**Hand-over after the customer visit: table tennis ball launcher**

The customer makes training equipment for clubs and schools. He wants a table tennis ball launcher that lets one player practise alone, and plans 20,000 a year. He has moulding, press, machining, welding, coating, printing, textile and electronics lines, and suppliers for castings, extrusions, springs, rubber, foam, tube, motors and cable.

**Where it works**
- Indoors, at one end of a standard table: 2,740 × 1,525 mm, net 152.5 mm high.
- It fastens to the end of the top without tools. Tops are 15 to 35 mm thick, and the frame underneath starts 60 mm in from the edge.
- It may cover at most 300 mm of the table's length, stand 400 mm above the top and be 300 mm wide.
- Balls are 40.0 to 40.6 mm and 2.7 g.

**What it must do**
- Hold at least 80 balls and serve up to 60 a minute, one at a time.
- Throw from a soft 5 m/s to a firm 12 m/s on to the far half.
- Give topspin, backspin and sidespin to either hand, in adjustable strength, and also no spin.
- Aim up to 25° up and 15° down. The set aim must hold against 1 N m.
- Spread balls across the table by itself, to within 100 mm of both side lines at the far end, with a narrower spread to choose.
- Be controlled from 2.5 m away: speed, spin, rate and spread.

**Limits**
- 4 kg complete. School staff carry it to the table.
- It runs from a 12 V, 36 W wall adapter, so nothing in the machine is at mains voltage.
- People rest a hand on the ball store. Its rim must take 50 N downward.
- A cracked ball must come out in the hall with simple tools.

The designer's answer:

## What the table asks

I put the barrel 241 mm above the table. A level ball at 12 m/s falls about 45 mm on its way to the net and clears it by about 25 mm. At 5 m/s and 25° up, with air drag, it lands about 2.3 m from the launcher's end. The barrel therefore tilts, and the balls must be lifted to it.

The load cases are 50 N on the store's rim, 1 N m on the tilt, a knock on the head, and a jammed ball.

## Choices that set the layout

| Choice | Alternative | Why it loses |
|---|---|---|
| Two driven wheels, in a head that rolls | One wheel and a pad | Spin is tied to speed, so there is no spinless ball |
| | Three wheels, fixed head | At 1.1 A each, the motors alone need 3.3 A of the adapter's 3 A |
| Bowl behind the barrel, its floor below it | Bowl above it, feeding by gravity | 241 + 167 mm of bowl is already over 400 mm |
| Base hung off the table's end | Base standing on the table | The machine is 496 mm long, and 300 mm is allowed |
| Only the head sweeps | The whole machine turns | The bowl's centre swings 64 mm each way, for a width of about 400 mm |

## Gripping a 2.7 g ball

The wheels are 52 mm across on axes 90 mm apart, which leaves a gap of 38 mm. The ball leaves at roughly the mean of the two rim speeds, and their difference gives the spin. One rim must therefore be able to run well above the ball's speed. A 385-class motor turns at 15,300 rpm, or 42 m/s at the rim.

Grip sets the limit. Each 40 Shore A tyre gives about 1 mm, at 4/3 × 2.2 MPa × √15 mm × 1^1.5 ≈ 11 N. Contact lasts 2 × √(46² − 45²) = 19 mm. With a mean of 6.6 N and a friction of 1, two wheels do 0.25 J of work, which is about 13.6 m/s.

A tighter gap would throw harder but loads the 2.3 mm spindle. At 11 N and 13.8 mm from the motor's boss, the spindle sees about 130 MPa. At twice the squeeze it would see about 360 MPa with every ball.

## One ball at a time, 166 mm up

A three-armed rotor carries balls over the deck to an opening. If it also had to push the queue, its push would follow a circle and stop between bays. A separate feed wheel below takes each ball in a pocket. Its spiral flank moves the ball from 43.7 to 89 mm radius, more than one ball's width. The 66 mm rim then holds the queue.

The rotor's underside is 83.5 mm above the chute's floor, so two stacked balls of 40.6 mm pass under it.

About ten balls stand between the drop and the wheels. About four hang in the rise (0.11 N), and a leaf before the wheels resists with 0.3 N. Two bends at a friction of 0.3 multiply this by 2.6, to 1.1 N, and the non-return leaf in the column adds about 1 N. At 89 mm that is 0.2 N m, against the gearmotor's 1 N m. At 23 rpm it feeds 69 balls a minute.

The ball way is 43 mm wide. Balls pass freely but stay nearly in line.

## Sweep, tilt and roll

**Sweep.** A crank with a 4.7 mm throw pulls a rod on the yoke. A pin at 17 mm gives 16° each way, and one at 23.5 mm gives 11.5°. The rod is sprung from one pin to the other by its tab. The head, about 0.45 kg at 90 mm, needs roughly 0.015 N m at 30 cycles a minute, and the rod reduces that further at the crank. The gearmotor gives 0.1 N m. In mid-sweep a knock slips its 0.3 N m clutch. At the ends, crank and rod stand in line, so a shelf round the crank must take the knock.

**Tilt.** A tube hangs between the yoke's cheeks. An M4 thumb screw 10.5 mm from the pivot clamps it. With 0.25 N m from the fingers it pulls 310 N. Two faces at a friction of 0.2 then hold 1.3 N m.

**Roll.** The head turns 90° each way on the tube's flange, with five detents 45° apart. An 8 to 14 N plunger in 0.6 mm dimples holds about 0.3 to 0.5 N m.

## Hanging it off the edge

The bowl's rim reaches 235 mm beyond the table, and the clamp screw sits 23 mm inside the edge. So 50 N on the rim puts 50 × 235 / 23 = 510 N on the screw, and the machine's own weight makes it about 550 N. The 5 mm jaw, 70 mm wide, sees about 48 MPa. A moulded clamp would have to be far thicker for the same stiffness.

## Materials and processes at 20,000 a year

| Pieces | Material | Process | What it asks of the shape |
|---|---|---|---|
| Base, track, head, covers, control box | ABS | Injection moulding | Walls of 2 to 3.5 mm, 1° draft |
| Bowl | PP | Injection moulding | Thin catches that flex when it is twisted on |
| Column halves, finger holder | PC | Injection moulding | Column split along the ball way; see-through, so a jam shows |
| Feed wheel, crank | Acetal | Injection moulding | Sliding faces, cored hubs |
| Rotor | TPU, 60 Shore D | Injection moulding | Ribs inside; arms yield to a caught ball |
| Yoke, tilt tube, wheel hubs | PA6-GF30 | Injection moulding | Slides for the yoke's and tube's side holes |
| Tyres | Natural rubber | Moulded on the hubs | A key rib under the tread |
| Feed shaft; adapters, thumb screw | Stainless 303; brass | Turning | Hexagon bar for shaft and adapters |
| Leaves, sweep rod | Spring steel 301 | Stamping | Flat blanks, simple bends |
| Feed finger | Spring steel 301 | Wire bending | A plain hairpin |
| Lock link; motor plate | Stainless 304; galvanised steel | Stamping | Flat blanks; tapped collars on the plate |
| Pivot screws | Steel C10C | Cold heading | Upset head, rolled thread |
| Bracket plate and jaw | Steel S355 | Stamping, bending, welding, powder coating | Tabs locate the weld |
| Control, socket and column boards | FR4 | Reflow and hand soldering | Plain rectangles with screw holes |

Motors, plunger, star knob, bush, switches, connectors and adapter are bought.

## Sharing 3 A

Current limits are 1.1 A for each launch motor, 0.5 A for the feed and 0.2 A for the sweep. With the controller that makes 2.93 A. The feed has a bridge, so it can back off a jam. A 3 m cable runs to the control box. A link lead joins base and column, and two round cables loop to the head with slack for all three movements.

The link lead carries 12 V and plugs into the base with a round four-pin power DIN pair. A USB-A pair is normally rated at 1.5 A a contact, too little for the 2.4 A on the common pin, and a pupil who tried to charge a phone there would damage it and could set its battery on fire. No USB plug enters the DIN socket: its contacts lie in small holes, and the groove round them is under 1 mm wide, while even a micro-USB plug is 1.8 mm thick.

## Building it and clearing a bad ball

The base is filled from below: socket board, then the track with motor, shaft and feed wheel, then the floor. Finger and rotor go on from above. The column closes round the sweep drive, and the head closes round the tilt tube and hangs in the yoke. Column, bracket and bowl follow.

The bowl twists off by hand, which opens the drop. Two M3 screws and the link lead's plug free the column and open the chute. A spring leaf in the column holds back the balls above its lower bend; the few below it roll out.

## Check against the brief

| Target | Verdict |
|---|---|
| 80 balls | Met: 5.5 litres × 0.56 / 33.5 ml ≈ 90, level full |
| 60 a minute | Met by speed, 69; freedom from jams to be tested |
| 5 to 12 m/s, spin | To be tested; 13.6 m/s depends on a friction of 1 |
| 25° up, 15° down | Met: 30° and 20° |
| Hold 1 N m | To be tested; 1.3 N m depends on the fingers |
| Within 100 mm of side lines | Met: about 50 mm with the rod's play; narrower setting 11.5° |
| 300 mm of table, 400 high, 300 wide | Met: 266, about 350 tilted and rolled, 270 |
| Tops 15 to 35 mm, frame at 60 mm | Met: 8 to 39.5, tightened by hand; the knob reaches 46 mm in |
| 50 N on the rim | Steel met: 48 MPa in the jaw, against a yield of 355; bowl lugs (12 N each) and floor insert (about 30 N) to be tested |
| 4 kg | Met: 3.5 kg |
| 12 V, 36 W | Met in play: 1.6 A, 19 W. The current limits add up to 35 W; what their tolerance adds is to be worked out before release |
| Control at 2.5 m | Missed: the 3 m cable covers speed, topspin, backspin and rate, but sidespin and the spread's width are set at the head |
| Cracked ball | Met at the drop and chute; in the riser to be tested |

Weak spots:
- Rim speed far exceeds what the ball can take up, so smashes are out of reach.
- The rod can't be lifted off its narrow-sweep pin while the head is swung to the side where its tab draws in. This stays open until the sweep can be narrowed without moving the rod by hand.
- The launch motors' sintered bushes are the wheels' only bearings. Their life at 15,300 rpm and 11 N a ball must be worked out before release.
- The tyres run 27 mm behind the open muzzle, where a finger can reach them. The model has no guard or cut-out for this yet; one must be designed.

## To work out before release

Sidespin and the spread's width can't be set from 2.5 m. Before release, both must be made adjustable from the control box, with all current limits still within 3 A together, unless the customer agrees to set them at the head.

Still to be worked out are a drive that rolls the head past its detents or replaces them, a way to narrow the sweep without moving the rod by hand, and how the controller knows both positions. The present limits leave only 0.07 A, and all six cores of the control cable and all four of the link lead are in use. The model has none of this yet. The guard or cut-out for the tyres, the life of the launch motors' bushes and the tolerance of the current limits, all named above, are open too.

design.py (build123d, millimetres) builds the pieces and their assembly, and ends with product, the parts list, where each made piece names the folder of its shop programs. Its other words: bodies: what moves as one, the first standing still; joins: how the copies of a body hold; joints: a tree, each at 0 in the pose drawn; stops: copies that meet at the end of a range; loops: pins that close a linkage; followers: pushed along until they touch; cables: drawn only; order: each copy with the way it comes from, and how far; show: about six seconds of the product at work; stands: false if it is held, hung or bolted down; mounted: what a wall, door or bench holds; yearly: how many are made in a year; spec: the ratings, loads, sizes and flows of such a product; drives: what moves each axis; tools: tool points with their payload. Part 1 of 3:

FILE: design.py
"""Two-wheel table tennis ball launcher. The muzzle points to -y; right is +x, as seen from the front."""

import math
from functools import cache

from build123d import *


BALL = 40
WAY = 43  # clear width of the ball way, for 40+ balls of up to 40.6; the tilt tube's mouth is 42.2
LIFT = 106  # underside of base and column; the table clamp hangs below it. All heights below count from there
DRAFT, RIB_DRAFT, SHUT_OFF = 1, 0.6, 2.2
PILOT, CLEAR, SINK = 2.45, 3.2, 6  # for 2.9 tapping screws
SMALL_PILOT, SMALL_CLEAR, SMALL_SINK = 1.85, 2.4, 4.6  # for 2.2 tapping screws

# Base, about the feed axis
BASE_Y, BASE_WALL, PANEL_GAP = 207, 3, 0.4
BASE_R, BASE_FRONT, CORNER_X, CORNER_R = 96, -117, 68.5, 17
LOW_H, NOSE_H, DECK_H, RIM_H = 64, 98, 106, 110
TIER_R, TIER_TOP_R, SEAT_R = 87, 83.5, 75.8
FLARE_AT, FLARE_R = (131, -127), 95.8
PORT_SILL, PORT_W = 46.7, 49.8
COVER_T, COVER_BACK, COVER_W = 2.3, -89.5, (57, 76)
COVER_SCREWS = [(-31, -96), (31, -96)]
DIN_X, DIN_Z, DIN_D, DIN_PINS = -58, 45, 13, [(x, z) for x in (-1.8, 1.8) for z in (-1.8, 1.8)]  # the link lead's round plug
BAYONETS, BAYONET_TURN, LUG_SPAN, CATCH_SPAN = (45, 135, 225, 315), 13.5, 5, 13  # the bowl locks anticlockwise, as the balls drag it
HOOK_PLAY, HOOK_W, HOOK_T, CATCH_T, NUB_AT, NUB_H, NUB_RAMP = 0.2, 3, 2.2, 1.8, 11.7, 0.7, 25
FLOOR_T, FLOOR_RIB, TOWER_H = 3.5, 12, 50.5
FLOOR_SCREWS = [(-76, -62), (76, -62), (-50.4, 71.3), (50.4, 71.3)]
CABLE_Z, RELIEF_NECK = 12, 8  # the control cable leaves through a notch in the back wall

# Feed
DROP_AT, CHUTE_ANGLE = (-15, -41), -74  # where a ball drops through the deck, and its way from there to the port
CHUTE = Location(DROP_AT, CHUTE_ANGLE)
DROP_AHEAD, DROP_CORNER, DROP_R, DROP_CHAMFER = 29, 10, 70, 1.5
ROOF_SLOPE, RAIL = 27, (-8, 30)  # along the chute
WIRE_D, WIRE_AT, WIRE_GAP, WIRE_TIP, WIRE_ROOT, WIRE_LOOP = 1, 22.5, 5, -13, 35, 40  # along and across the chute
HOLDER_H, HOLDER_SCREWS, HOLDER_SINK = 3.2, [(1, 40), (30.5, 32)], 1.4
HOLDER_OUTLINE = [(-6, 23.8), (33, 23.8), (36, 35), (27, 46), (-6, 46)]
TRACK_FLOOR, TRACK_TOP, TRACK_END, TRACK_WALL, CHUTE_L = 49.5, 92, -90.5, 3, 70
TRACK_SCREW_R, TRACK_SCREWS = 75, (80, 190, 350)
FEED_FACE, FEED_PCD, FEED_SCREWS, FEED_SPINDLE, SPINDLE_FLAT, SPINDLE_TOP = 68, 31, (30, 150, 270), 6, 2.5, 90  # of a 37 mm gearbox
PAN_FLOOR = FEED_FACE + TRACK_WALL
POCKET_W, POCKET_CORNER, POCKET_LAG, FEED_WHEEL_R, FEED_WHEEL_Z, FEED_WHEEL_H, FEED_WHEEL_WALL = 41.2, 3.2, 40, 66, 72, 8, 2.2
CAM_PATH = [(math.hypot(*DROP_AT), 0), (65, -31), (89, -68)]  # radius and angle of a ball on the wheel, as it goes down the chute
SHAFT_D, SHAFT_FLAT, SHAFT_FLAT_L, SHAFT_Z, SHAFT_L, SHAFT_TAP = 8, 3, 18, 75, 82, 7
HUB_AF, HUB_L, HUB_END_D, SET_SCREW_Z, DRIVE_PIN_Z, DRIVE_PIN_D, DRIVE_PIN_L = 14, 20, 13.6, 8, 68, 3, 20  # up the shaft
BUSH_D, BUSH_Z, BUSH_L, BUSH_FLANGE = 11, 103, 6.5, (14, 1.5)
ROTOR_Z, ROTOR_H, ROTOR_WALL, ROTOR_RIB = 133, 16, 1.9, 9.5  # two balls, one on the other, pass under it
ARMS, ARM_AT, ARM_R, TIP_R = (60, 180, 300), 29, 39, 2.6
BAY_AT, BAY_ANGLE = 43, 9  # a ball in a bay stands so far out that it can't wedge a second one against the bowl
BAY_R = math.sqrt(ARM_AT**2 + BAY_AT**2 - 2 * ARM_AT * BAY_AT * math.cos(math.radians(120 - BAY_ANGLE))) - ARM_R

# Bowl, from its seat
BOWL_H, BOWL_WALL, BOWL_R, NECK_R = 167, 3.2, 135, 75
BOWL_KNEE, BOWL_SHOULDER, BOWL_LIP = (83, 51), (129, 80), (132.3, 157)
KNEE_R, SHOULDER_R = 16, 50

# Column: y from its front face
COLUMN_WALL, COLUMN_HALF, COLUMN_DEPTH, COLUMN_H, COLUMN_EDGE = 2.4, 24.5, 61, 300, 1.5
FOOT_BEVEL, FOOT_HALF, FOOT_FRONT, FOOT_TOP = 38, 14, 12, 95.3
HOOD_FRONT, HOOD_UNDER, HOOD_HALF, HOOD_FLARE = -30, 204, 33, 0.09
CREASE, TOP_BEVEL, TOP_BACK = 264, 10.5, 48
THROAT_R, HEEL_R = 17, 22
SEAMS = (148.8, 152.2)
SPIGOT_UNDER, SPIGOT_END, KEY_Y = 46.9, 116.2, 104.5
RISER_Y, LOW_BEND_R, LOW_BEND_Z, TOP_BEND_R, RIB = 29, 45, 115.5, 40, 1.6  # the ball way
BACK_SCREW = (63, 134)
COLUMN_SCREWS = [(24, 294.3), (-23.5, 275), (54.3, 229), (-1.6, 204), (7.5, 84), (82, 37), (22, 12), BACK_SCREW]
BOSS_WEBS = [(0, 90, 6), (1, 180, 6), (2, 0, 6), (3, 228, 5), (3, 40, 5), (4, 180, 7), (4, 25, 6)]  # screw, direction, length
GROMMETS = (254, 243, 122)  # upper motor, lower motor, link lead
LINK_BOARD_X, LINK_BOARD_OUTLINE, LINK_BOARD_SCREW = 18, (42, 232.8, 57.5, 262), (54, 250.8)  # y and z, in the right half
LINK_HEADER, MOTOR_HEADERS = (49.7, 237), [(46.7, z) for z in (244, 251, 258)]  # lower, upper and sweep motor
PAWL_Z, PAWL_TAIL, PAWL_ROOT, PAWL_ARM, PAWL_BEND = 72.5, 2.7, 27, 27, 26  # non-return leaf behind the front screw
PAWL_T, LEAF_W, LEAF_R, LEAF_CORNER = 0.2, 8, 2, 1

# Sweep
BARREL_Z, SWEEP_Y, SWEEP = 236, -24.5, 16.1
YOKE_HALF, YOKE_H, YOKE_WALL, YOKE_FRONT, YOKE_BACK, YOKE_PIN, PIN_PLAY = 27.3, 50, 2.2, -19.5, 8, 5, 0.25
THRUST_Z, SHELF_Z, CRANK_SHELF, KEEPER_Y = 207.4, 266.4, 258.3, 6
CRANK_Y, CRANK_Z, CRANK_D, CRANK_H, THROW = 35, 263, 15, 5.5, 4.7
LEVER_R, NARROW_LEVER_R, ROD_T, ROD_Z = 17, 23.5, 0.8, 261.2
CRANK_PIN_D, LEVER_PIN_D, LEVER_PIN_H = 4.8, 3, 1.7
ROD_L = math.sqrt((CRANK_Y - SWEEP_Y) ** 2 - LEVER_R**2)
ROD_EYES = [(0, CRANK_PIN_D + 0.2), (ROD_L, LEVER_PIN_D + 0.2)]
TAIL_L, TAIL_SET, TAIL_HALF, TAB_L, TAB_BEND, TAB_R, TAB_CORNER = 13.5, -5, 3, 4.5, 35, 3.2, 2  # the rod's tail and its turned-up tab
ROD_OUTLINE = [(-4.5, -4.6, 4.4), (ROD_L - 1, -3.2, 5), (ROD_L + 8, TAIL_SET - TAIL_HALF, 3), (ROD_L + TAIL_L, TAIL_SET - TAIL_HALF, 0),
               (ROD_L + TAIL_L, TAIL_SET + TAIL_HALF, 0), (ROD_L + 11, TAIL_SET + TAIL_HALF, 2), (ROD_L + 3, 3.2, 3), (-4.5, 4.6, 4.4)]
LEVER_ANGLE = math.degrees(math.asin(LEVER_R / (CRANK_Y - SWEEP_Y)))
NARROW_ANGLE = math.degrees(math.asin((NARROW_LEVER_R**2 + LEVER_R**2) / (2 * NARROW_LEVER_R * (CRANK_Y - SWEEP_Y))))
CRANK_ANGLE = LEVER_ANGLE - 90 + math.degrees(math.acos(THROW / 2 / ROD_L))
PLATE_Z, PLATE_T, PLATE_COLLAR, PLATE_TAB, PLATE_HALF = 269, 2, 1, (-23, 1), 22
PLATE_HOLE, PLATE_SIDE = 7.4, [(PLATE_HALF - 3.2, -27), (PLATE_HALF - 3.2, PLATE_TAB[0]), (PLATE_HALF, PLATE_TAB[0]), (PLATE_HALF, PLATE_TAB[1]), (PLATE_HALF - 3.2, PLATE_TAB[1]), (PLATE_HALF - 3.2, 10)]
PLATE_OUTLINE = [(x, y, 1) for x, y in PLATE_SIDE] + [(-x, y, 1) for x, y in PLATE_SIDE[::-1]]
GEARBOX_H, GEARBOX_SCREWS = 18.6, [(-8.75, -20.5), (8.75, -20.5)]  # TT gearbox

# Tilt and roll: y from the tilt axis
TILT_Y, TILT_DOWN, TILT_UP, TILT_MARKS, LOCK_R, LINK_T = -55, 20, 30, 7, 10.5, 0.8
LINK_HOLE, LINK_OUTLINE = 4.2, [(-3.8, -3.5, 3.5), (LOCK_R + 2, -4.8, 3), (LOCK_R + 6, 0, 0.8), (LOCK_R + 2, 4.8, 3), (-3.8, 3.5, 3.5)]
EAR_IN, EAR_OUT, EAR_HALF, EAR_TAIL, MOUTH_Y, MOUTH_SLANT = 21.1, 25.1, 7, 16, -1.5, 10
GUIDE_Y, GUIDE_RAMP, GUIDE_W, TONGUE_W, TONGUE_ENDS = 18, 11, 2.4, 10, (0, 4.5)  # the yoke's ribs, and its floor's and roof's tongues
SLOT_W, SLOT_DRAFT = TONGUE_W + 1.7, 3  # in the tube's mouth
FLANGE_Y, FLANGE_T, FLANGE_R, GATE_FLAT, TUBE_R, TUBE_END = -10.4, 2.6, 29.4, 0.6, 24, -27.4
ROLL, DETENT_R, DETENT_STEP, DIMPLE = 90, 26.2, 45, 0.6
PLUNGER_D, PLUNGER_L, DETENT_D, PLUNGER_STROKE = 4, 11, 3, 0.9
DETENT_Y = FLANGE_Y - FLANGE_T - DETENT_D / 2 + DIMPLE
PLUNGER_Y = DETENT_Y + DETENT_D / 2 - PLUNGER_STROKE
RETAINER_T, RETAINER_Z, RETAINER_ROOT, RETAINER_ARM, RETAINER_BEND = 0.12, 21.5, 9.5, 15, 22
RETAINER_HEEL, RETAINER_TAB, RETAINER_SINK, PEG_R, PEG_D, PEG_HOLE = 0.5, 6.5, 0.25, 24.6, 2, 1.95
THUMB_D, THUMB_H, THUMB_EDGE, THUMB_NECK_D, THUMB_NECK, THUMB_THREAD = 14, 6.5, 0.6, 8, 6, 6.8
PIVOT_D, PIVOT_L, PIVOT_THREAD, PIVOT_HEAD_D, PIVOT_HEAD_H, PIVOT_KEY, PIVOT_SOCKET = 4, 3.1, 4, 6.6, 2, 2, 1.6
RELIEF_D, RELIEF_L = 2.3, 0.8  # between the pivot screw's thread and its shoulder

# Head: y from the tilt axis
HEAD_WALL, COLLAR_R, STEP_R, BARREL_R, MUZZLE_R, BORE_R = 2.3, 32, 28, 25, 26.8, 22.5
COLLAR_BACK, COLLAR_FRONT, STEP_FRONT, RING_BACK, MUZZLE_Y = -8, -27, -30, -91, -99
WHEEL_Y, WHEEL_Z, CASE_R, CASE_HALF = -59, 45, 30, 16
LUG_TOP, LUG_HALF, LUG_SCREW = 50.5, 8, (-17, 38.3)
BLOCK_TOP, BLOCK_HALF, BLOCK_SCREW = 31, 15, (-94.6, 27.2)
SOCKET_R, SOCKET_END, CAP_H, CAP_SCREW_R, DUCT_ANGLE, DUCT_R = 16.7, 40, 20.5, 19.3, 240, 19
MOTOR_D, MOTOR_L, MOTOR_SCREW_R, SPINDLE = 27.7, 38, 8, 2.3  # 385 can
VENT_R, COVER_VENTS = 9, (275, 298, 321)  # the motor's vents, and the air's way in under each cover
TYRE_D, RIM_D, TREAD = 52, 40, 12
ADAPTER_AF, ADAPTER_L, ADAPTER_X, ADAPTER_END_D, ADAPTER_BORE, ADAPTER_TAP = 7, 17, 11, 6.8, 2.25, 7

# Table bracket: y as for the column
STEEL, BEND_R, BEND_K, TABLE_Y, TABLE_T = 5, 7.5, 0.38, 107, 25
BRACKET_BACK, BRACKET_HALF, BRACKET_CORNER, WEB_HALF, JAW_HALF = 265, 86, 19, 53, 35
WEB_H, WEB_STRAIGHT, JAW_L, TONGUE_HALF, TONGUE_L, NOTCH = 42.5, 18, 32, 22, 32, 7
BRACKET_EYE, BRACKET_EYE_D, CLAMP_Y, STUD_L = 201, 96, 84, 45
TABLE_RANGE = (39.5, 8)  # the clamp wide open and run right in: a top of 12 leaves 4 to tighten
BRACKET_HOLE, CLAMP_HOLE = 5, 10.5  # for M4 screws and an M8 press nut
BRACKET_SCREWS = [(0, 133), (-61, 236), (61, 236)]
BRACKET_SIDE = [(TONGUE_HALF, TABLE_Y - TONGUE_L, 3), (TONGUE_HALF, TABLE_Y + 10, 2), (TONGUE_HALF + NOTCH, TABLE_Y + 10, 2), (TONGUE_HALF + NOTCH, TABLE_Y - 1, 1), (WEB_HALF, TABLE_Y - 1, 2), (BRACKET_HALF, BRACKET_BACK, BRACKET_CORNER)]
BRACKET_OUTLINE = BRACKET_SIDE + [(-x, y, r) for x, y, r in BRACKET_SIDE[::-1]]
TAB = (TONGUE_HALF + 0.2, TONGUE_HALF + NOTCH - 0.2)
WEB_SIDE = [(JAW_HALF, 0), (JAW_HALF, 8), (WEB_HALF, WEB_H - WEB_STRAIGHT + 8), (WEB_HALF, WEB_H), (TAB[1], WEB_H), (TAB[1], WEB_H + STEEL - 0.5), (TAB[0], WEB_H + STEEL - 0.5), (TAB[0], WEB_H)]  # up from the bend
JAW_Z = -(STEEL + WEB_H + BEND_R)

# Control box and boards
BOX_L, BOX_W, BOX_SPLIT, BOX_H, BOX_WALL, PANEL_RIM, PANEL_SINK = 130, 65, 16, 28, 2.4, 3.5, 0.4
PCB_T, PCB_CORNER, CONTROL_Z, CONTROL_OUTLINE = 1.6, 2, 7.9, (-61.5, -29, 62, 29)
BOX_SCREWS = [(x, y) for x in (-56, 56) for y in (-24.5, 24.5)]
KEY_PITCH, KEY_D, KEY_TOP, KEY_TRAVEL = 13.5, 7, 29, 0.25
KEYS = [(-53 + KEY_PITCH * k, 13) for k in range(8)]  # up and down for topspin, backspin, feed and sweep
BUTTON, BUTTON_D, BUTTON_TOP, BUTTON_TRAVEL, LAMP = (50, -13.5), 14, 31.5, 2, (39, -9)
CABLE_Y, JACK, CONTROL_HEADER = -15, (62.2, 14), (47, 1)
JACK_LUGS = [(JACK[0] - x, JACK[1] + y) for x, y in ((13.7, 0), (7.7, 0), (10.7, 4.7))]
SOCKET_Z, SOCKET_OUTLINE = 53.8, (-74, -112.5, -38, -74)  # it hangs upside down
SOCKET_SCREWS, SOCKET_HEADER, FEED_HEADER, DIN_MOUTH = [(-69.5, -101), (-46, -101)], (-62.5, -81), (-45.5, -86), -112.9

# Balls
HEAP = 56  # in the depth of the bowl
TOP_BALLS = [(-64, -86), (26, -10), (-98, -32), (60, 8), (48, -52), (-96, 40), (12, 102), (88, -50), (-18, -56), (2, 2), (30, 66), (-38, 22), (-96, 6), (-82, -70), (-54, 74),
             (-58, -26), (-26, 48), (22, 106), (36, -18), (14, 44), (70, 82), (88, 0), (-72, 40), (100, -40), (-18, -90), (-16, -26), (14, -64), (58, -86), (-76, -10), (46, 76),
             (-16, 16), (-2, 82), (58, 26), (66, -30), (-14, -64), (-58, -58), (-52, 66), (26, -50), (36, 44), (40, -2), (-48, -26), (-6, 52), (-40, 12), (4, 0)]
TOP_ORANGE = (0, 2, 3, 5, 6, 9, 11, 13, 15, 17, 19, 22, 23, 24, 37, 38, 42)
MUZZLE_BALL = -83  # from the tilt axis

LOW = (Align.CENTER, Align.CENTER, Align.MIN)
HIGH = (Align.CENTER, Align.CENTER, Align.MAX)
SIDE = Plane.YZ


def polar(r, angle, centre=(0, 0)):
    return (centre[0] + r * math.cos(math.radians(angle)), centre[1] + r * math.sin(math.radians(angle)))


def lean(height, angle=DRAFT):
    return height * math.tan(math.radians(angle))


def corner(sketch, *points):
    """The sketch's vertices that lie nearest to the points."""
    return [sketch.vertices().sort_by_distance((*p, 0))[0] for p in points]


def crease(part, edge):
    """The angle by which the part's skin turns at an edge."""
    a, b = [face.normal_at(edge @ 0.5) for face in part.faces() if edge in face.edges()]
    return a.get_angle(b)


def drafted(sketch, amount, taper, mode=Mode.ADD):
    """Extrudes a sketch, and drafts its sides about it: they lean in by taper, or out if that is negative."""
    with BuildPart() as p:
        for face in sketch.faces():
            way = face.normal_at() * math.copysign(1, amount)
            prism = extrude(face, amount=abs(amount), dir=way, mode=Mode.PRIVATE).solid()
            sides = [f for f in prism.faces() if abs(f.normal_at().dot(way)) < 0.5]
            add(prism.draft(sides, Plane(face.center(), z_dir=way), taper) if taper else prism)
    return add(p.part, mode=mode)


def posts(plane, spots, d, height, taper=RIB_DRAFT, mode=Mode.ADD):
    """Round posts on a plane, or cored holes if subtracted; they narrow by taper as they leave it."""
    with BuildSketch(plane) as s:
        with Locations(*spots):
            Circle(d / 2)
    return drafted(s.sketch, height, taper, mode)


def holes(plane, spots, d, depth, taper=0):
    return posts(plane, spots, d, depth, taper, Mode.SUBTRACT)


def pilots(plane, spots, depth, d=PILOT):
    return holes(plane, spots, d, depth, RIB_DRAFT)


def seat(floor, depth):
    """A blind seat for a shaft, from the sketch of its floor outward: the last 2.8 mm grip, the rest has draft."""
    grip = math.copysign(2.8, depth)
    extrude(floor, amount=grip, mode=Mode.SUBTRACT)
    drafted(Pos(floor.face().normal_at() * grip) * floor, depth - grip, -RIB_DRAFT, Mode.SUBTRACT)


def blank(outline, holes_in_it, thickness):
    """A flat stamping: (x, y, corner radius) all round, and (x, y, diameter) for each hole."""
    with BuildPart() as p:
        with BuildSketch() as s:
            Polygon(*[(x, y) for x, y, _ in outline], align=None)
            for x, y, r in outline:
                if r:
                    fillet(corner(s, (x, y)), r)
            for x, y, d in holes_in_it:
                with Locations((x, y)):
                    Circle(d / 2, mode=Mode.SUBTRACT)
        extrude(amount=thickness)
    return p.part


def pad(plane, u, v, height, taper=RIB_DRAFT, mode=Mode.ADD):
    """A rectangular pad or rib that spans u and v of a plane, or a pocket if subtracted."""
    with BuildSketch(plane) as s:
        with Locations((sum(u) / 2, sum(v) / 2)):
            Rectangle(abs(u[1] - u[0]), abs(v[1] - v[0]))
    return drafted(s.sketch, height, taper, mode)


def level(z):
    return Plane.XY.offset(z)


def d_section(plane, d, flat, both=False):
    """The section of a flatted shaft; the flat faces +x, so far from the axis."""
    with BuildSketch(plane) as s:
        Circle(d / 2)
        with Locations((0 if both else flat - d, 0)):
            Rectangle(2 * flat if both else 2 * d, 2 * d, mode=Mode.INTERSECT)
    return s.sketch


def sector(plane, radii, start, span):
    with BuildSketch(plane) as s:
        with BuildLine():
            arcs = [CenterArc((0, 0), r, start, span) for r in radii]
            Line(arcs[0] @ 0, arcs[1] @ 0)
            Line(arcs[0] @ 1, arcs[1] @ 1)
        make_face()
    return s.sketch


# ---------------------------------------------------------------- base


def base_outline(inset):
    """Round behind, with straight flanks that run to two round front corners."""
    centre = (CORNER_X, BASE_FRONT + CORNER_R)
    flank = math.degrees(math.atan2(centre[1], centre[0]) + math.acos((BASE_R - CORNER_R) / math.hypot(*centre)))
    with BuildSketch() as s:
        with BuildLine():
            back = CenterArc((0, 0), BASE_R - inset, flank, 180 - 2 * flank)
            right = CenterArc(centre, CORNER_R - inset, -90, 90 + flank)
            left = CenterArc((-centre[0], centre[1]), CORNER_R - inset, 180 - flank, 90 + flank)
            Line(right @ 1, back @ 0)
            Line(back @ 1, left @ 0)
            Line(left @ 1, right @ 0)
        make_face()
    return s.sketch


@cache
def base_body(inset):
    """Two tiers and the nose, so far inside the skin."""
    with BuildPart() as nose:
        drafted(base_outline(inset), NOSE_H - inset, DRAFT)
        flares = [(-FLARE_AT[0], FLARE_AT[1]), FLARE_AT]
        with BuildSketch():
            Polygon((0, 0), *flares, align=None)
        extrude(amount=NOSE_H, mode=Mode.INTERSECT)
        holes(Plane.XY, flares, 2 * (FLARE_R + inset), NOSE_H, -2 * DRAFT)
        if not inset:
            fillet(nose.edges().group_by(Axis.Z)[-1], 1.5)
    with BuildPart() as p:
        drafted(base_outline(inset), LOW_H - inset, DRAFT)
        fillet(p.edges().group_by(Axis.Z)[-1], 4.5 - inset)
        with BuildSketch(Plane.XZ) as tier:
            crown = (TIER_TOP_R - inset, RIM_H - inset)
            Polygon((0, LOW_H - 8), (TIER_R - inset, LOW_H - 8), crown, (SEAT_R + 0.3 + inset, RIM_H - inset), (SEAT_R + inset, DECK_H - inset), (0, DECK_H - inset), align=None)
            fillet(corner(tier, crown), 5 - 1.5 * inset)
        revolve()
        add(nose.part)
    return p.part


def port():
    """The notch in the nose that the column's spigot drops into."""
    with BuildPart() as p:
        with BuildSketch(Plane.XZ):
            top = PORT_W / 2 + lean(RIM_H - PORT_SILL, SHUT_OFF)
            Polygon((-PORT_W / 2, PORT_SILL), (PORT_W / 2, PORT_SILL), (top, RIM_H), (-top, RIM_H), align=None)
        extrude(amount=-BASE_FRONT + 10)
        with BuildSketch(SIDE):
            Polygon((BASE_FRONT - 20, PORT_SILL - 5), (BASE_FRONT + 2, PORT_SILL - 5), (TRACK_END + 0.4, TRACK_TOP), (TRACK_END + 1.2, RIM_H), (BASE_FRONT - 20, RIM_H), align=None)
        extrude(amount=PORT_W, both=True, mode=Mode.INTERSECT)
    return p.part


def cover_outline(plane, grow):
    front = BASE_FRONT + lean(NOSE_H) - 20 * grow
    with BuildSketch(plane) as s:
        back = [(COVER_W[1] / 2 + grow, COVER_BACK + grow), (-COVER_W[1] / 2 - grow, COVER_BACK + grow)]
        spread = (COVER_W[1] - COVER_W[0]) / 2 * (COVER_BACK - front) / (COVER_BACK - BASE_FRONT - lean(NOSE_H))
        Polygon((-COVER_W[1] / 2 + spread - grow, front), (COVER_W[1] / 2 - spread + grow, front), *back, align=None)
        fillet(corner(s, *back), 3 + grow)
    return s.sketch


def drop_outline(plane, grow):
    """The opening in the deck, over the chute."""
    with BuildSketch(plane) as s:
        with Locations(CHUTE * Pos((DROP_AHEAD - WAY / 2) / 2, 0)):
            RectangleRounded(DROP_AHEAD + WAY / 2 + 2 * grow, WAY + 2 * grow, DROP_CORNER + grow)
        Circle(DROP_R + grow, mode=Mode.INTERSECT)
    return s.sketch


def along_chute(spots):
    return [tuple((CHUTE * Pos(*spot)).position)[:2] for spot in spots]


def nub(angle, z, radii):
    """A ridge across the bowl's catch, or its notch under the deck."""
    run = NUB_H / math.tan(math.radians(NUB_RAMP))
    with BuildPart() as p:
        with BuildSketch(SIDE.rotated((0, 0, angle + NUB_AT)).offset(radii[0])):
            Polygon((-run, z - 0.1), (run, z - 0.1), (run, z), (0, z + NUB_H), (-run, z), align=None)
        extrude(amount=radii[1] - radii[0])
    return p.part


def make_base_shell():
    under_deck, under_ledge = DECK_H - BASE_WALL, LOW_H - BASE_WALL
    track_screws = [polar(TRACK_SCREW_R, a) for a in TRACK_SCREWS]
    with BuildPart() as collar:  # holds a falling ball over the chute
        drafted(drop_outline(level(TRACK_TOP), 1.8), under_deck - TRACK_TOP + 1, -RIB_DRAFT)
        pad(Plane(CHUTE), (12, CHUTE_L), (-WAY, WAY), RIM_H, RIB_DRAFT, Mode.SUBTRACT)
    with BuildPart() as roof:  # keeps the balls down on their way out, and a rail takes the wheel's side thrust
        pad(Plane(CHUTE).offset(TRACK_TOP), (DROP_AHEAD, 50), (-RIB / 2, RIB / 2), RIM_H - TRACK_TOP, -RIB_DRAFT)
        split(bisect_by=Plane(CHUTE * Pos(DROP_AHEAD, 0, under_deck) * Rot(0, ROOF_SLOPE, 0)))
        pad(Plane(CHUTE).offset(FEED_WHEEL_Z + FEED_WHEEL_H + 1.5), RAIL, (WAY / 2 + 0.4, WAY / 2 + 2.2), RIM_H - PAN_FLOOR, -RIB_DRAFT)
    with BuildPart() as inner:
        pad(level(NOSE_H - 4.4), (-50, 50), (BASE_FRONT, COVER_BACK + 1.5), 2.5, 0)
        for x, y in COVER_SCREWS:
            with BuildSketch(level(NOSE_H - 11.5)) as s:
                with Locations((x + math.copysign(5, x), y)):
                    SlotCenterToCenter(10, 7.4)
            drafted(s.sketch, 8, -RIB_DRAFT)
        posts(level(TRACK_TOP), track_screws, 6.2, under_deck - TRACK_TOP + 1, -RIB_DRAFT)
        posts(level(TOWER_H), FLOOR_SCREWS, 6, under_ledge - TOWER_H + 1, -RIB_DRAFT)
        posts(level(SOCKET_Z), SOCKET_SCREWS, 6, under_ledge - SOCKET_Z + 1, -RIB_DRAFT)
        posts(level(under_deck - 7), along_chute(HOLDER_SCREWS), 5, 8, -RIB_DRAFT)
        add([collar.part, roof.part])
        add(base_body(BASE_WALL / 2), mode=Mode.INTERSECT)
    with BuildPart() as p:
        add(base_body(0))
        add(base_body(BASE_WALL), mode=Mode.SUBTRACT)
        add(inner.part)
        posts(level(DECK_H), [(0, 0)], BUSH_D + 4.4, BUSH_Z + BUSH_L - DECK_H)
        add(port(), mode=Mode.SUBTRACT)
        extrude(cover_outline(level(NOSE_H - COVER_T), PANEL_GAP), amount=COVER_T + 1, mode=Mode.SUBTRACT)
        holes(level(NOSE_H - COVER_T), COVER_SCREWS, 4, -7.4)
        mouth = drop_outline(level(DECK_H - DROP_CHAMFER), 0)
        drafted(mouth, TRACK_TOP - DECK_H, -RIB_DRAFT, Mode.SUBTRACT)
        drafted(mouth, DROP_CHAMFER, -35, Mode.SUBTRACT)
        pilots(level(DECK_H), along_chute(HOLDER_SCREWS), -8.5, SMALL_PILOT)
        leg = NECK_R - BOWL_WALL - 0.5
        for a in BAYONETS:
            extrude(sector(level(DECK_H), (leg - 0.3, NECK_R + 0.2), a - 1, LUG_SPAN + 1.1), amount=-BASE_WALL, mode=Mode.SUBTRACT)
            extrude(sector(level(DECK_H), (leg - HOOK_W - 0.4, NECK_R + 0.2), a - BAYONET_TURN - 0.5, CATCH_SPAN + 1), amount=-BASE_WALL, mode=Mode.SUBTRACT)
            add(nub(a, under_deck - HOOK_PLAY + 0.03, (leg - HOOK_W - 0.8, leg + 0.8)), mode=Mode.SUBTRACT)
        holes(level(BUSH_Z), [(0, 0)], BUSH_D - 0.1, BUSH_L)
        pilots(level(TRACK_TOP), track_screws, under_deck - TRACK_TOP + 0.6)
        pilots(level(TOWER_H), FLOOR_SCREWS, under_ledge - TOWER_H + 0.6)
        pilots(level(SOCKET_Z), SOCKET_SCREWS, under_ledge - SOCKET_Z + 1.3)
        holes(Plane.XZ.offset(-BASE_FRONT - BASE_WALL - 1.2), [(DIN_X, DIN_Z)], DIN_D + 1, BASE_WALL + 4)  # the link lead's plug passes here
        add(cable_notch(), mode=Mode.SUBTRACT)
    return p.part


def cable_notch():
    """The control cable's moulded relief slides up it, with both plugs on the cable."""
    with BuildPart() as p:
        with BuildSketch(Plane.XZ.offset(BASE_WALL + 2 - BASE_R)):
            with BuildLine():
                crown = CenterArc((0, CABLE_Z), RELIEF_NECK / 2, SHUT_OFF, 180 - 2 * SHUT_OFF)
                half = RELIEF_NECK / 2 + lean(CABLE_Z, SHUT_OFF)
                Polyline(crown @ 1, (-half, 0), (half, 0), crown @ 0)
            make_face()
        extrude(amount=BASE_WALL + 4, dir=(0, 1, 0))
    return p.part


def make_clamp_cover():
    """Shuts the column's spigot in the nose; its key stands in the spigot's roof."""
    with BuildPart() as p:
        drafted(cover_outline(Plane.XY, 0), COVER_T, DRAFT)
        pad(Plane.XY, (-11, 11), (KEY_Y - BASE_Y - 1, KEY_Y - BASE_Y + 1), -2.6)
        with Locations(level(COVER_T)):
            with Locations(*COVER_SCREWS):
                CounterSinkHole(1.7, 3.36, counter_sink_angle=90)
    return p.part


def make_base_floor():
    feet = [(x, y - BASE_Y) for x, y in BRACKET_SCREWS]
    with BuildPart() as p:
        drafted(base_outline(BASE_WALL + PANEL_GAP), FLOOR_T, DRAFT)
        with BuildSketch(level(FLOOR_T)) as s:  # ribs from the bracket's bosses to the towers
            for a, b in ((FLOOR_SCREWS[0], feet[0]), (feet[0], FLOOR_SCREWS[1]), (FLOOR_SCREWS[0], feet[1]), (FLOOR_SCREWS[1], feet[2]), (feet[1], FLOOR_SCREWS[2]), (feet[2], FLOOR_SCREWS[3]), (feet[1], feet[2])):
                with Locations(Location(((a[0] + b[0]) / 2, (a[1] + b[1]) / 2), math.degrees(math.atan2(b[1] - a[1], b[0] - a[0])))):
                    Rectangle(math.dist(a, b) - 6, 2.1)
        drafted(s.sketch, FLOOR_RIB - 0.5, RIB_DRAFT)
        tab = (-RELIEF_NECK / 2 + 0.1, RELIEF_NECK / 2 - 0.1)  # shuts the cable's notch
        pad(Plane.XY, tab, (BASE_R - 2 * BASE_WALL, BASE_R - 1), FLOOR_T, DRAFT)
        pad(Plane.XY, tab, (BASE_R - BASE_WALL, BASE_R - 0.2), CABLE_Z - RELIEF_NECK / 2, DRAFT)
        posts(level(FLOOR_T), FLOOR_SCREWS, 10.2, TOWER_H - FLOOR_T)
        posts(level(FLOOR_T), feet, 10.5, FLOOR_RIB)
        holes(Plane.XY, FLOOR_SCREWS, SINK + 1.1, TOWER_H - 2.5, RIB_DRAFT)
        holes(level(TOWER_H), FLOOR_SCREWS, CLEAR + 0.2, -3)
        holes(Plane.XY, feet, 5, 9)
        holes(level(9), feet, 4.6, FLOOR_RIB - 8, DRAFT)
    return p.part


# ---------------------------------------------------------------- feed


def track_body(grow):
    """The pan that the feed wheel turns in and the chute that is sunk in its floor, so far outside the ball way."""
    with BuildPart() as p:
        posts(level(TRACK_TOP), [(0, 0)], 2 * (FEED_WHEEL_R + 1.5 + grow), PAN_FLOOR - TRACK_TOP - grow, DRAFT)
        with BuildSketch(level(TRACK_TOP)) as s:
            with Locations(CHUTE * Pos(CHUTE_L / 2, 0)):
                SlotCenterToCenter(CHUTE_L, WAY + 2 * (grow + lean(TRACK_TOP - PAN_FLOOR)))
        drafted(s.sketch, TRACK_FLOOR - TRACK_TOP - grow, DRAFT)
        split(bisect_by=Plane((0, TRACK_END, TRACK_TOP), z_dir=(0, 1, -lean(1, -SHUT_OFF))))
    return p.part


def make_ball_track():
    """The chute is open to the deck's opening and to the port, so a bad ball is picked out with the bowl or the column off."""
    screws = [polar(TRACK_SCREW_R, a) for a in TRACK_SCREWS]
    with BuildPart() as p:
        add(track_body(TRACK_WALL))
        with BuildSketch(level(TRACK_TOP)) as s:
            for a in TRACK_SCREWS:
                with Locations(Location(polar(TRACK_SCREW_R - 4, a), a)):
                    SlotCenterToCenter(8, 9)
        drafted(s.sketch, -2.5, DRAFT)
        add(track_body(0), mode=Mode.SUBTRACT)
        holes(level(TRACK_TOP), screws, CLEAR + 0.2, -2.5)
        holes(level(PAN_FLOOR), [(0, 0)], 12.2, -TRACK_WALL)
        holes(level(PAN_FLOOR), [polar(FEED_PCD / 2, a) for a in FEED_SCREWS], 3.3, -TRACK_WALL)
    return p.part


def feed_wheel_body(inset):
    with BuildSketch() as pocket:
        with BuildLine(mode=Mode.PRIVATE):
            flank = ThreePointArc(*[polar(*spot) for spot in CAM_PATH])
        SlotArc(flank, POCKET_W + 2 * POCKET_CORNER)
    with BuildPart() as p:
        with BuildSketch(level(FEED_WHEEL_Z)) as s:
            Circle(FEED_WHEEL_R - POCKET_CORNER)
            for turn in ARMS:  # each pocket follows a bay of the rotor
                add(pocket.sketch, rotation=turn + BAY_ANGLE - POCKET_LAG, mode=Mode.SUBTRACT)
            offset(amount=POCKET_CORNER - inset)
        drafted(s.sketch, FEED_WHEEL_H - inset, DRAFT)
    return p.part


def hub_section(plane, grow):
    """The feed shaft's hexagon, and the keyway for its set screw, which clocks the wheel."""
    with BuildSketch(plane) as s:
        RegularPolygon(HUB_AF / 2 + grow, 6, major_radius=False, rotation=30)
        Rectangle(HUB_AF / 2 + 2 + grow, 4.4 + 2 * grow, align=(Align.MIN, Align.CENTER))
    return s.sketch


def make_feed_wheel():
    """A ball drops into each pocket, whose spiral flank pushes it straight down the chute; the rim between holds the queue."""
    top, shoulder = FEED_WHEEL_Z + FEED_WHEEL_H, SHAFT_Z + HUB_L
    with BuildPart() as ribs:
        with BuildSketch(level(top - 1)) as s:
            with PolarLocations(FEED_WHEEL_R / 2 + 4, len(ARMS), ARMS[0] + BAY_ANGLE - POCKET_LAG + 52):
                Rectangle(FEED_WHEEL_R - 8, RIB)
        drafted(s.sketch, SHAFT_Z - top + 1, RIB_DRAFT)
        add(feed_wheel_body(FEED_WHEEL_WALL / 2), mode=Mode.INTERSECT)
    with BuildPart() as p:
        add(feed_wheel_body(0))
        add(feed_wheel_body(FEED_WHEEL_WALL), mode=Mode.SUBTRACT)
        add(ribs.part)
        for height in (SHAFT_Z, shoulder + FEED_WHEEL_WALL):
            drafted(hub_section(level(top - 1), FEED_WHEEL_WALL + 0.2), height - top + 1, RIB_DRAFT)
        posts(level(shoulder + 1), [(0, 0)], SHAFT_D + 4.6, BUSH_Z - BUSH_FLANGE[1] - 0.6 - shoulder - 1)
        seat(hub_section(level(shoulder), -0.02), -HUB_L)
        holes(level(shoulder), [(0, 0)], SHAFT_D + 0.3, BUSH_Z - shoulder, -RIB_DRAFT)
    return p.part


def make_feed_shaft():
    """Its hexagon hub sits on the gearmotor's 6 mm shaft, with a set screw on the flat; a cross pin drives the rotor."""
    with BuildPart() as p:
        with BuildSketch():
            RegularPolygon(HUB_AF / 2, 6, major_radius=False)
        extrude(amount=SHAFT_L)
        with BuildSketch(Plane.XZ):
            r, end = SHAFT_D / 2, HUB_END_D / 2
            Polygon((0, 0), (end, 0), (end + 2, 2), (end + 2, HUB_L - 2), (end, HUB_L), (r, HUB_L), (r, SHAFT_L - 0.5), (r - 0.5, SHAFT_L), (0, SHAFT_L), align=None)
        revolve(mode=Mode.INTERSECT)
        holes(Plane.XY, [(0, 0)], FEED_SPINDLE, SPINDLE_TOP - SHAFT_Z + 0.6)
        holes(Plane.XY, [(0, 0)], FEED_SPINDLE - 0.2, SPINDLE_TOP - SHAFT_Z + 1.2)
        chamfer(p.faces().sort_by(Axis.Z)[0].inner_wires()[0].edges(), 0.4)
        holes(Plane.XZ, [(0, SET_SCREW_Z)], 4, -HUB_AF / 2)
        pad(level(SHAFT_L), (-SHAFT_D, SHAFT_D), (SHAFT_FLAT, SHAFT_D), -SHAFT_FLAT_L, 0, Mode.SUBTRACT)
        holes(Plane.XZ.offset(-SHAFT_D), [(0, DRIVE_PIN_Z)], DRIVE_PIN_D, 2 * SHAFT_D)
        holes(level(SHAFT_L), [(0, 0)], 3, -SHAFT_TAP)
        holes(level(SHAFT_L), [(0, 0)], 2.5, -SHAFT_TAP - 2)
    return p.part


def make_feed_finger():
    """A hairpin over the front of the opening: it lets a ball down only over the pocket, and gives way to one that is half in."""
    with BuildPart() as p:
        with BuildLine(level(WIRE_D / 2)) as path:
            loop = CenterArc((WIRE_AT, WIRE_LOOP), WIRE_GAP / 2, 0, 180)
            Line((WIRE_AT + WIRE_GAP / 2, WIRE_TIP), loop @ 0)
            Line(loop @ 1, (WIRE_AT - WIRE_GAP / 2, WIRE_TIP))
        with BuildSketch(Plane.XZ.offset(-WIRE_TIP)):
            with Locations((WIRE_AT + WIRE_GAP / 2, WIRE_D / 2)):
                Circle(WIRE_D / 2)
        sweep(path=path.wire())
    return p.part


def holder_pockets():
    """A shallow one grips the hairpin's loop, round a peg; a deep one leaves its legs room to bend."""
    half = (WIRE_GAP + WIRE_D) / 2 + 0.1
    with BuildPart() as p:
        with BuildSketch():
            with Locations((WIRE_AT, WIRE_LOOP - 4)):
                SlotCenterToCenter(8, 2 * half, rotation=90)
            with Locations((WIRE_AT, WIRE_LOOP)):
                Circle((WIRE_GAP - WIRE_D) / 2 - 0.1, mode=Mode.SUBTRACT)
        extrude(amount=WIRE_D - 0.03)
        with BuildSketch() as s:
            Polygon((WIRE_AT - half - 2.5, WAY / 2), (WIRE_AT + half + 2.5, WAY / 2), (WIRE_AT + half + 0.2, WIRE_ROOT), (WIRE_AT - half - 0.2, WIRE_ROOT), align=None)
        drafted(s.sketch, 2, 3)
    return p.part


def make_finger_holder():
    with BuildPart() as p:
        with BuildSketch() as s:
            Polygon(*HOLDER_OUTLINE, align=None)
            fillet(s.vertices(), 3)
        drafted(s.sketch, HOLDER_H, 20)
        add(holder_pockets(), mode=Mode.SUBTRACT)
        holes(level(HOLDER_H), HOLDER_SCREWS, SMALL_SINK, -HOLDER_SINK)
        holes(Plane.XY, HOLDER_SCREWS, SMALL_CLEAR, HOLDER_H)
    return p.part


def rotor_body(inset):
    """Three swept arms: each back is an arc that runs into the bay of the arm behind."""
    back, hollow = ARM_R - TIP_R, BAY_R + TIP_R

    def meet(turn, bay_turn):
        arm, bay = Vector(polar(ARM_AT, turn)), Vector(polar(BAY_AT, bay_turn + BAY_ANGLE))
        gap = bay - arm
        swing = math.degrees(math.acos(min(1, (gap.length**2 + back**2 - hollow**2) / (2 * gap.length * back))))
        return arm + gap.normalized().rotate(Axis.Z, -swing) * back

    with BuildPart() as p:
        with BuildSketch() as s:
            with BuildLine():
                for turn in ARMS:
                    ThreePointArc(meet(turn, turn - 120), polar(back, turn - 50, polar(ARM_AT, turn)), meet(turn, turn))
                    ThreePointArc(meet(turn, turn), polar(hollow, turn - 90, polar(BAY_AT, turn + BAY_ANGLE)), meet(turn + 120, turn))
            make_face()
            offset(amount=TIP_R - inset)
        drafted(s.sketch, ROTOR_H - inset, DRAFT)
    return p.part


def make_rotor():
    """Its hooks lead, and carry balls to the deck's opening. It is of 60 Shore D: an arm gives way to a ball that is caught, but not to the heap."""
    hub_top = SHAFT_Z + SHAFT_L - ROTOR_Z + 2
    with BuildPart() as ribs:
        with BuildSketch(level(ROTOR_H)) as s:
            for turn in ARMS:
                arm, bay = polar(ARM_AT, turn), polar(BAY_AT, turn + BAY_ANGLE)
                zigzag = [polar(BAY_R, turn - 125, bay), (0, 0), polar(ARM_R, turn - 115, arm), polar(BAY_R, turn - 125, bay), polar(ARM_R, turn - 80, arm), polar(BAY_R, turn - 85, bay), polar(ARM_R, turn - 35, arm)]
                for a, b in zip(zigzag, zigzag[1:]):
                    with Locations(Location(((a[0] + b[0]) / 2, (a[1] + b[1]) / 2), math.degrees(math.atan2(b[1] - a[1], b[0] - a[0])))):
                        Rectangle(math.dist(a, b), 1.4)
        drafted(s.sketch, -ROTOR_RIB, RIB_DRAFT)
        add(rotor_body(ROTOR_WALL / 2), mode=Mode.INTERSECT)
    with BuildPart() as p:
        add(rotor_body(0))
        add(rotor_body(ROTOR_WALL), mode=Mode.SUBTRACT)
        add(ribs.part)
        posts(level(ROTOR_H - 1), [(0, 0)], 12.6, hub_top - ROTOR_H + 1)
        posts(level(ROTOR_H - 1), [(0, 0)], 12.4, hub_top - 1 - SHAFT_FLAT_L - ROTOR_H)
        with BuildSketch(level(ROTOR_H - 1)) as s:
            SlotOverall(DRIVE_PIN_L + 5, DRIVE_PIN_D + 4)
        drafted(s.sketch, hub_top - 1 - SHAFT_FLAT_L - ROTOR_H, RIB_DRAFT)
        with BuildPart(mode=Mode.PRIVATE) as fins:
            with BuildSketch(level(ROTOR_H)) as s:
                with PolarLocations(10, 6):
                    Rectangle(12, 1.5)
            drafted(s.sketch, 12, RIB_DRAFT)
            with Locations((0, 0, ROTOR_H - 4)):
                Sphere(15, mode=Mode.INTERSECT)
            split(bisect_by=level(hub_top - 0.5), keep=Keep.BOTTOM)
        add(fins.part)
        seat(d_section(level(hub_top - 2), SHAFT_D + 0.12, SHAFT_FLAT + 0.06), -SHAFT_FLAT_L)
        pad(level(SHAFT_Z + DRIVE_PIN_Z - ROTOR_Z + DRIVE_PIN_D), (-DRIVE_PIN_L / 2 - 0.3, DRIVE_PIN_L / 2 + 0.3), (-DRIVE_PIN_D / 2, DRIVE_PIN_D / 2), -ROTOR_H, -RIB_DRAFT, Mode.SUBTRACT)
        holes(level(hub_top), [(0, 0)], 3.3, -2)
    return p.part


def bowl_line(inset):
    """The bowl's wall from seat to rim, so far inside the skin."""
    with BuildLine() as line:
        points = [(NECK_R, 0), BOWL_KNEE, BOWL_SHOULDER, BOWL_LIP]
        slopes = [math.atan2(b[0] - a[0], b[1] - a[1]) for a, b in zip(points, points[1:])]
        turns = [(-inset / math.cos(slopes[0]), 0)]
        turns += [(-inset * math.cos((a + b) / 2) / math.cos((a - b) / 2), inset * math.sin((a + b) / 2) / math.cos((a - b) / 2)) for a, b in zip(slopes, slopes[1:])]
        turns += [(-inset / math.cos(slopes[-1]), 0)]
        points = [(r + dr, z + dz) for (r, z), (dr, dz) in zip(points, turns)]
        Polyline(*points)
        fillet(corner(line, points[1]), KNEE_R + inset)
        fillet(corner(line, points[2]), SHOULDER_R - inset)
        TangentArc(points[-1], (BOWL_R - inset, BOWL_H), tangent=Vector(points[-1]) - Vector(points[-2]))
    return line.line


def bowl_body(inset):
    with BuildPart() as p:
        with BuildSketch(Plane.XZ):
            with BuildLine() as line:
                add(bowl_line(inset))
                ends = line.vertices().sort_by(Axis.Y)
                Polyline(tuple(ends[-1]), (0, BOWL_H), (0, 0), tuple(ends[0]))
            make_face()
        revolve()
    return p.part


def make_bowl():
    """Four lugs hook under the deck. Each hook runs on as a springy catch, whose nub snaps into a notch: about 10 N at the rim frees them."""
    hook, leg = -BASE_WALL - HOOK_PLAY, NECK_R - BOWL_WALL - 0.5
    with BuildPart() as p:
        add(bowl_body(0))
        add(bowl_body(BOWL_WALL), mode=Mode.SUBTRACT)
        for a in BAYONETS:
            with BuildSketch(Plane.XZ.rotated((0, 0, a))):
                Polygon((NECK_R - 0.4, 1), (NECK_R - 0.6, hook - HOOK_T), (leg - HOOK_W, hook - HOOK_T), (leg - HOOK_W, hook), (leg, hook), (leg + 0.2, 0), (leg + 1.1, 1), align=None)
            revolve(revolution_arc=LUG_SPAN)
            extrude(sector(level(hook), (leg - HOOK_W, leg), a + LUG_SPAN, CATCH_SPAN - LUG_SPAN), amount=-CATCH_T)
            add(nub(a, hook, (leg - HOOK_W + 0.2, leg - 0.4)))
    return p.part


# ---------------------------------------------------------------- column


def foot_back(z):
    """The foot lies against the base's drafted front."""
    return BASE_Y + BASE_FRONT + lean(z) - 0.05


def spigot_end():
    return Plane((0, SPIGOT_END, 0), z_dir=(-lean(1, SHUT_OFF), -1, 0))


@cache
def column_body(inset):
    """The right half of the column, so far inside its skin."""
    with BuildPart() as width:
        with BuildSketch(Plane.XZ.offset(-HOOD_FRONT + 10)):
            Polygon((-9, -FOOT_BEVEL), (2 * FOOT_HALF - COLUMN_HALF, -FOOT_BEVEL), (COLUMN_HALF, FOOT_BEVEL), (COLUMN_HALF, BARREL_Z), (-9, BARREL_Z), align=None)
            if inset:
                offset(amount=-inset, kind=Kind.INTERSECTION)
        extrude(amount=-180)
        with BuildSketch(Plane.XZ.offset(-HOOD_FRONT)):  # the hood widens toward the window
            Polygon((-19, HOOD_UNDER - 17), (HOOD_HALF - 12, HOOD_UNDER - 17), (HOOD_HALF, HOOD_UNDER - 1), (HOOD_HALF, CREASE), (HOOD_HALF - 2 * TOP_BEVEL, 2 * COLUMN_H - CREASE), (-19, 2 * COLUMN_H - CREASE), align=None)
            if inset:
                offset(amount=-inset, kind=Kind.INTERSECTION)
        extrude(amount=105, dir=(-HOOD_FLARE, 1, 0))
    with BuildPart() as p:
        with BuildSketch(SIDE) as s:
            heel, throat, far = (COLUMN_DEPTH, FOOT_TOP), (0, HOOD_UNDER), SPIGOT_END + 10
            Polygon((FOOT_FRONT, 0), (foot_back(0), 0), (foot_back(SPIGOT_UNDER), SPIGOT_UNDER), (far, SPIGOT_UNDER), (far, FOOT_TOP), heel, (COLUMN_DEPTH, CREASE + 2), (TOP_BACK, COLUMN_H), (HOOD_FRONT, COLUMN_H), (HOOD_FRONT, HOOD_UNDER), throat, (0, FOOT_BEVEL - 1), align=None)
            fillet(corner(s, heel), HEEL_R)
            fillet(corner(s, throat), THROAT_R)
            if inset:
                offset(amount=-inset, kind=Kind.INTERSECTION)
        drafted(s.sketch, HOOD_HALF + 2, DRAFT)
        add(width.part, mode=Mode.INTERSECT)
        split(bisect_by=spigot_end())
        if not inset:
            outer = [e for e in p.edges() if e.bounding_box().max.X > 0.01 and e.center().Y < foot_back(0) - 2]
            fillet([e for e in outer if crease(p.part, e) > 60], COLUMN_EDGE)
    return p.part


@cache
def column_openings():
    """All that passes the walls at the parting: the yoke's window, the key slot, the front screw and the grommets."""
    with BuildPart() as p:
        pad(SIDE, (HOOD_FRONT - 6, HOOD_FRONT + 5.5), (HOOD_UNDER + COLUMN_WALL + 0.3, SHELF_Z - 0.1), HOOD_HALF - 2.3, SHUT_OFF)
        pad(SIDE, (KEY_Y - 1.5, KEY_Y + 1.5), (FOOT_TOP - 5, FOOT_TOP + 3), 11.4, SHUT_OFF)
        posts(Plane.XZ.offset(-COLUMN_DEPTH - 3), [(0, z) for z in GROMMETS], 6, 6.5, 0)
        with BuildSketch(Plane.XZ.offset(3)):
            with Locations((0, PAWL_Z + 2)):
                SlotCenterToCenter(4, CLEAR, rotation=90)
        extrude(amount=-6.5)
    return p.part


def lower_pivot():
    with BuildPart() as p:
        with Locations((0, SWEEP_Y, HOOD_UNDER)):
            Cylinder((YOKE_PIN + PIN_PLAY) / 2, 8, rotation=(0, 0, 180))
    return p.part

def way_line(out):
    """A line along the ball way, so far from its centre toward the outside of the lower bend."""
    with BuildLine() as line:
        low = CenterArc((RISER_Y + LOW_BEND_R, LOW_BEND_Z), LOW_BEND_R + out, 180, 90 if out > 0 else 52)
        top = CenterArc((RISER_Y - TOP_BEND_R, BARREL_Z - TOP_BEND_R), TOP_BEND_R - out, 0, 68 if out > 0 else 84)
        Line(low @ 0, top @ 0)
        if out > 0:
            Line(low @ 1, (foot_back(SPIGOT_UNDER) - 1.5, (low @ 1).Y))
    return line.wire()


@cache
def column_shell():
    """What both halves share, drawn as the right one."""
    deep = HOOD_HALF + 1
    with BuildPart() as inner:
        with BuildSketch(SIDE) as s:  # the ball way
            SlotArc(way_line((WAY + RIB) / 2), RIB)
            SlotArc(way_line(-(WAY + RIB) / 2), RIB)
        drafted(s.sketch, deep, -RIB_DRAFT)
        pad(SIDE, (3.5, 12), (PAWL_Z + PAWL_ROOT - 1, PAWL_Z + PAWL_ROOT + PAWL_ARM + 3), LEAF_W / 2 + 0.6, RIB_DRAFT, Mode.SUBTRACT)
        with BuildSketch(SIDE.offset(COLUMN_HALF - COLUMN_WALL)) as s:  # keeps the balls in the middle of the hood
            with BuildLine(mode=Mode.PRIVATE):
                middle = CenterArc((RISER_Y - TOP_BEND_R, BARREL_Z - TOP_BEND_R), TOP_BEND_R, 12, 68)
            SlotArc(middle, RIB)
        drafted(s.sketch, 12, -RIB_DRAFT)
        pad(SIDE, (HOOD_FRONT, SWEEP_Y + 15), (SHELF_Z, SHELF_Z + RIB), deep, -RIB_DRAFT)  # upper pivot
        holes(level(SHELF_Z - 1), [(0, SWEEP_Y)], YOKE_PIN + PIN_PLAY, 4)
        pad(SIDE, (CRANK_Y - 7, CRANK_Y + 6), (CRANK_SHELF - RIB, CRANK_SHELF), deep, -RIB_DRAFT)  # keeps the crank on its shaft
        pad(SIDE, (CRANK_Y - 10, CRANK_Y + 10), (CRANK_Z + 0.4, CRANK_Z + 2.4), deep, -RIB_DRAFT)  # takes a knock on the head off the gearmotor's shaft
        holes(level(CRANK_Z - 1), [(0, CRANK_Y)], CRANK_D + 0.5, 5)
        pad(SIDE, (KEEPER_Y - 3, KEEPER_Y + 3), (ROD_Z + ROD_T + 0.4, ROD_Z + ROD_T + 0.4 + RIB), deep, -RIB_DRAFT)  # keeps the rod down on its pin
        tab = (CRANK_Y + PLATE_TAB[0], CRANK_Y + PLATE_TAB[1])  # pocket for the motor plate
        pad(SIDE.offset(PLATE_HALF - 2.8), (tab[0] - 1.8, tab[1] + 1.8), (PLATE_Z - 1.6, PLATE_Z + PLATE_T + 1.7), 10, -RIB_DRAFT)
        pad(SIDE.offset(PLATE_HALF - 2.8), (tab[0] - 0.15, tab[1] + 0.15), (PLATE_Z, PLATE_Z + PLATE_T + 0.2), 3, 0, Mode.SUBTRACT)
        pad(SIDE.offset(PLATE_HALF - 2.8), (tab[0] - 0.8, tab[1] + 0.8), (PLATE_Z - 0.7, PLATE_Z + PLATE_T + 0.9), 1.4, 30, Mode.SUBTRACT)
        with BuildSketch(SIDE) as s:  # traps the front screw's nut behind the leaf
            with Locations((0, PAWL_Z)):
                Rectangle(7.9, 8.6, align=(Align.MIN, Align.CENTER))
                Rectangle(6.5, 5.9, align=(Align.MIN, Align.CENTER), mode=Mode.SUBTRACT)
        drafted(s.sketch, deep, -RIB_DRAFT)
        pad(SIDE, (0, COLUMN_WALL + 1.2), (PAWL_Z, PAWL_Z + 5), LEAF_W / 2 + 0.4, RIB_DRAFT, Mode.SUBTRACT)
        pad(SIDE.offset(3.4), (COLUMN_WALL + 1.2, 7), (PAWL_Z - 0.6, PAWL_Z + 0.6), deep, -RIB_DRAFT)
        add(column_body(COLUMN_WALL / 2), mode=Mode.INTERSECT)
    with BuildPart() as seams:
        for z in SEAMS:
            pad(SIDE, (-5, COLUMN_DEPTH + 5), (z - 0.6, z + 0.6), deep, -RIB_DRAFT)
        add(column_body(0.5), mode=Mode.SUBTRACT)
    with BuildPart() as p:
        add(column_body(0))
        add(column_body(COLUMN_WALL), mode=Mode.SUBTRACT)
        add(inner.part)
        add(seams.part, mode=Mode.SUBTRACT)
        sill = foot_back(PORT_SILL) + BASE_WALL + 0.3
        pad(SIDE, (sill, sill + 2.4), (SPIGOT_UNDER - 4.5, SPIGOT_UNDER + 1), 14, DRAFT)  # hooks behind the port's sill
        with BuildSketch(Plane.XZ.offset(-foot_back(FOOT_TOP))):  # centres the spigot in the port
            Polygon((COLUMN_HALF - 1, SPIGOT_UNDER + 1), (PORT_W / 2 - 0.1, SPIGOT_UNDER + 1), (PORT_W / 2 - 0.1 + lean(FOOT_TOP - SPIGOT_UNDER - 2, SHUT_OFF), FOOT_TOP - 1), (COLUMN_HALF - 1, FOOT_TOP - 1), align=None)
        extrude(amount=-2)
        add(column_openings(), mode=Mode.SUBTRACT)
        pad(SIDE, (SWEEP_Y - 4.2, SWEEP_Y + 5), (HOOD_UNDER + 1.5, THRUST_Z), HOOD_HALF - 2, -RIB_DRAFT)  # the yoke stands on this
        add(lower_pivot(), mode=Mode.SUBTRACT)
    return p.part


def column_bosses(d, start):
    with BuildPart() as p:
        posts(SIDE.offset(start), COLUMN_SCREWS[:-1], d, HOOD_HALF + 3, -RIB_DRAFT)
        for k, angle, length in BOSS_WEBS:
            with BuildSketch(SIDE) as s:
                with Locations(Location(COLUMN_SCREWS[k], angle)):
                    Rectangle(length, 0.8 * d, align=(Align.MIN, Align.CENTER))
            drafted(s.sketch, HOOD_HALF + 1, -RIB_DRAFT)
        pad(SIDE, (0, COLUMN_WALL + 1.2), (PAWL_Z + 5, PAWL_Z + 18), LEAF_W / 2 + 0.4, RIB_DRAFT, Mode.SUBTRACT)  # the leaf passes here
        with BuildPart(mode=Mode.PRIVATE) as room:
            add(column_body(COLUMN_WALL / 2))
            pad(SIDE, (HOOD_FRONT, SPIGOT_END), (0, COLUMN_H), -3, 0)
        add(room.part, mode=Mode.INTERSECT)
    return p.part


def column_lug():
    """The screw behind the riser stands outside the wall, so that the link lead passes inside."""
    with BuildPart() as p:
        with BuildSketch(SIDE) as s:
            with Locations((BACK_SCREW[0] + 0.5, BACK_SCREW[1])):
                Rectangle(8, 9.4)
            fillet(s.vertices().group_by(Axis.X)[-1], 4.2)
        drafted(s.sketch, COLUMN_HALF - 0.7, RIB_DRAFT)
    return p.part


def make_right_column_half():
    board = SIDE.offset(LINK_BOARD_X)
    with BuildPart() as stand:  # for the column board
        posts(board, [LINK_BOARD_SCREW], 5, 10, -RIB_DRAFT)
        for z in (LINK_HEADER[1] + 3.5, MOTOR_HEADERS[1][1] + 3.5):
            pad(board, (LINK_BOARD_OUTLINE[0], LINK_BOARD_SCREW[0] - 4), (z - 0.7, z + 0.7), 10, -RIB_DRAFT)
        add(column_body(COLUMN_WALL / 2), mode=Mode.INTERSECT)
    with BuildPart() as p:
        add(column_shell())
        add(stand.part)
        pilots(board, [LINK_BOARD_SCREW], 5.6, SMALL_PILOT)
        add(column_lug())
        add(column_bosses(5.8, -1.5))
        posts(SIDE, [BACK_SCREW], 5.8, -1.5)
        short = [min(COLUMN_SCREWS, key=lambda s: s[1]), max(COLUMN_SCREWS, key=lambda s: s[1])]  # under the bevels
        pilots(SIDE.offset(-1.5), short, 14)
        pilots(SIDE.offset(-1.5), [s for s in COLUMN_SCREWS if s not in short], 22)
    return p.part


def make_left_column_half():
    with BuildPart() as p:
        add(column_shell())
        add(column_lug())
        add(column_bosses(8.6, 0))
        holes(SIDE, COLUMN_SCREWS, 6.05, 1.5)
        holes(SIDE, [s for k, s in enumerate(COLUMN_SCREWS) if k not in (1, 3)], 6.5, 1.5)  # the two beside the yoke locate the halves
        holes(SIDE.offset(4), COLUMN_SCREWS, SINK - 0.2, HOOD_HALF, -RIB_DRAFT)
        holes(SIDE, COLUMN_SCREWS, CLEAR + 0.3, 4)
        mirror(about=SIDE, mode=Mode.REPLACE)
    return p.part
